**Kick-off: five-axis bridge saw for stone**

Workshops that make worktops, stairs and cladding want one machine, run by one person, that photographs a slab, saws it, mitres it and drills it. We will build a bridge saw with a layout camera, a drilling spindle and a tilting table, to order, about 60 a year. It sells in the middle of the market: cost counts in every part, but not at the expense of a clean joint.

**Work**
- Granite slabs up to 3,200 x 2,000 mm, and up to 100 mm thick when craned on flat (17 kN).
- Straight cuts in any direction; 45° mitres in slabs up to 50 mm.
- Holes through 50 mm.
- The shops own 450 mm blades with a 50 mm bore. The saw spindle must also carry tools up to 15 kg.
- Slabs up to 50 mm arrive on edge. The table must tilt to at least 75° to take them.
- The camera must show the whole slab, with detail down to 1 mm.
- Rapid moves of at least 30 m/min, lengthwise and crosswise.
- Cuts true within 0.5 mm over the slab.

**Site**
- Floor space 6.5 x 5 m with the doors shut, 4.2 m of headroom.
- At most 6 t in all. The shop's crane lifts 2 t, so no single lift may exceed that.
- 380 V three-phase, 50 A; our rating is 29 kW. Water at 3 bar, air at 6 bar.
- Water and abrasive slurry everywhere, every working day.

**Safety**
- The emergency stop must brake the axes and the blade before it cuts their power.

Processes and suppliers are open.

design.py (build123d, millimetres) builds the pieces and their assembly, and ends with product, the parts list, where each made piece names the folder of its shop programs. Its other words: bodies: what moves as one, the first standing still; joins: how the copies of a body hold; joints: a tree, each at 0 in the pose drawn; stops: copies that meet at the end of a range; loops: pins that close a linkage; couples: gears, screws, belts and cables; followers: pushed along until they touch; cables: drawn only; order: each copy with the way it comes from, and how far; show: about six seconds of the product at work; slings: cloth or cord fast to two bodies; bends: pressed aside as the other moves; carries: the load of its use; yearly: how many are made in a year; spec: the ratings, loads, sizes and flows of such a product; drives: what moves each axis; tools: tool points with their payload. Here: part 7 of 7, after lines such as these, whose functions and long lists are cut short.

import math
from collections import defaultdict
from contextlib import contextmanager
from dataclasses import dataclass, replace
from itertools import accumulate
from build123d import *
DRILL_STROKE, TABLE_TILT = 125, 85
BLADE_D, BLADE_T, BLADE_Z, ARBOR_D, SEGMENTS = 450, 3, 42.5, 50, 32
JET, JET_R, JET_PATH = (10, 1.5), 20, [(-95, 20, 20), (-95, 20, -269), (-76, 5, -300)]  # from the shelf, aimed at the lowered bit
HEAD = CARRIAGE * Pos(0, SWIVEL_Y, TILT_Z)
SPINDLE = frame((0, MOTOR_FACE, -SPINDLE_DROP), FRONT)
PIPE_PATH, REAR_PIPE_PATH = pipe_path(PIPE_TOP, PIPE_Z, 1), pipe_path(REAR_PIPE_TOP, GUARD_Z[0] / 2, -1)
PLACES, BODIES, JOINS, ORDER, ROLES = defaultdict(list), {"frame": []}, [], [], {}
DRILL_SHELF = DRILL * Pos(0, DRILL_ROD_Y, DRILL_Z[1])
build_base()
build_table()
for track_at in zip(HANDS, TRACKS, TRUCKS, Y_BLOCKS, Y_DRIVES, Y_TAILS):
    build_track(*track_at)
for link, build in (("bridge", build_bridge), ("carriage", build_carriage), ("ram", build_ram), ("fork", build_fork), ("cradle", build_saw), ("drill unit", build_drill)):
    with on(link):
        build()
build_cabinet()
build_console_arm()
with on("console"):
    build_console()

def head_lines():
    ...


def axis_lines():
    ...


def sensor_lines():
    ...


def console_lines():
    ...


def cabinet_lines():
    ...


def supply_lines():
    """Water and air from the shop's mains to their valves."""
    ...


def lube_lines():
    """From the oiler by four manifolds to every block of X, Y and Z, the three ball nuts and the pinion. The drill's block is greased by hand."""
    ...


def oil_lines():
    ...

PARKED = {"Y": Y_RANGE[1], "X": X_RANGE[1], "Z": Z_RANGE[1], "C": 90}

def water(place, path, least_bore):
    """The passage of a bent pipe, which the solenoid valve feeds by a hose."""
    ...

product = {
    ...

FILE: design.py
    "tools": [{"on": "Guard back-1", "at": (HEAD * SPINDLE * Pos(0, -BLADE_D / 2, BLADE_Z)).position, "payload_kg": 15}],
    "carries": [{"on": ROLES["slats"], "newtons": 17000}],  # granite, 3200 x 2000 x 100, lying flat and sawn with the drilling unit jacked up; the table tilts slabs to 50 thick
    # 380 V, three phases, 50 A: mains, isolator, 63 A breaker, two contactors in series, branch breakers. From these:
    #   40 A, saw inverter (32 A) and saw motor by 4 x 6 mm2; 10 A, drill inverter (5 A); 6 A, power pack; 4 A, chiller, all by 4 x 1.5 mm2;
    #   2 x 16 A, by the terminal strip, servo drives 1 to 6 (14 A peak) for Y left, Y right, X, Z, C and A, each with 4 x 1.5 mm2 and an encoder cable.
    #   A field bus runs from the panel computer, by the strip, through the input module, the six drives and both inverters.
    #   The six cables and six hoses that pass the C axis are torsion-rated PUR robot types (180 degrees a metre each way).
    # Earth: the strip's bar, with a wire each to frame, cabinet and door, and a core in each motor's cable for the moving links.
    # 24 V, 10 A: power supply, fed by 2 A fuses ahead of the contactors. It feeds the safety relay and, by the strip, panel computer,
    #   input module, camera, laser, oiler and fans. The fans pass 230 m3/h, which holds the cabinet's 900 W of losses to a rise of 12 K.
    # Input module: a cable each to the Y switch, the X and both Z switches, table down, table up, the water valve's pressure switch,
    #   the chiller's alarm and the pump's starter, and one to both switches for the drill's height.
    #   No axis moves unless just one of these two is closed. The saw motor's thermistor reaches its inverter by a pair in the motor's cable.
    #   The saw runs only with water, coolant and the table down; table up shuts the power pack's valve as the pistons land.
    # 24 V, 5 A, behind the safety relay: the interface board. Its six outputs switch the Z and A brakes (a pair in each
    #   power cable), water valve, air valve and the power pack's two valves.
    # Emergency stop, category 1: the stop and reset buttons have a cable of their own to the safety relay. At once it drops the board, so that
    #   brakes and valves close, and by a cable through all drives and inverters it commands a braked stop: the axes in 0.3 s, the blade in 2 s.
    #   After 3 s it opens their safe torque off, by the same cable, and both contactors, whose mirror contacts it checks before a reset.
    "cables": [*head_lines(), *axis_lines(), *sensor_lines(), *console_lines(), *cabinet_lines(), *supply_lines(), *lube_lines(), *oil_lines()],
    "order": ORDER,
    "show": [
        {"move": {"Y": -800, "X": -1100, "Z": -270, "blade": -720}, "seconds": 1.2},
        {"move": {"X": 1000, "blade": -2520}, "seconds": 1.8, "steady": True},
        {"move": {"Z": 0, "blade": -2880}, "seconds": 0.4},
        {"move": {"C": 90, "A": 45, "blade": -3600}, "seconds": 1},
        {"move": {"Z": -105, "blade": -3960}, "seconds": 0.3},
        {"move": {"Y": 500, "blade": -5400}, "seconds": 1.4, "steady": True},
        {"move": {"Y": 0, "X": 0, "Z": 0, "C": 0, "A": 0}, "seconds": 1},
        {"move": {"Z": -245, "drill lift": DRILL_STROKE, "drill rotor": 1440}, "seconds": 0.8},
        {"move": {**PARKED, "drill lift": 0}, "seconds": 1.2},
        {"move": {"table tilt": TABLE_TILT}, "seconds": 1.5},
    ],
    "spec": {"grams": 4650000, "volts": 380, "watts": 29000, "flows": [water(HEAD * SPINDLE, PIPE_PATH, 6), water(HEAD * SPINDLE, REAR_PIPE_PATH, 6), water(DRILL_SHELF, JET_PATH, 4)]},
}
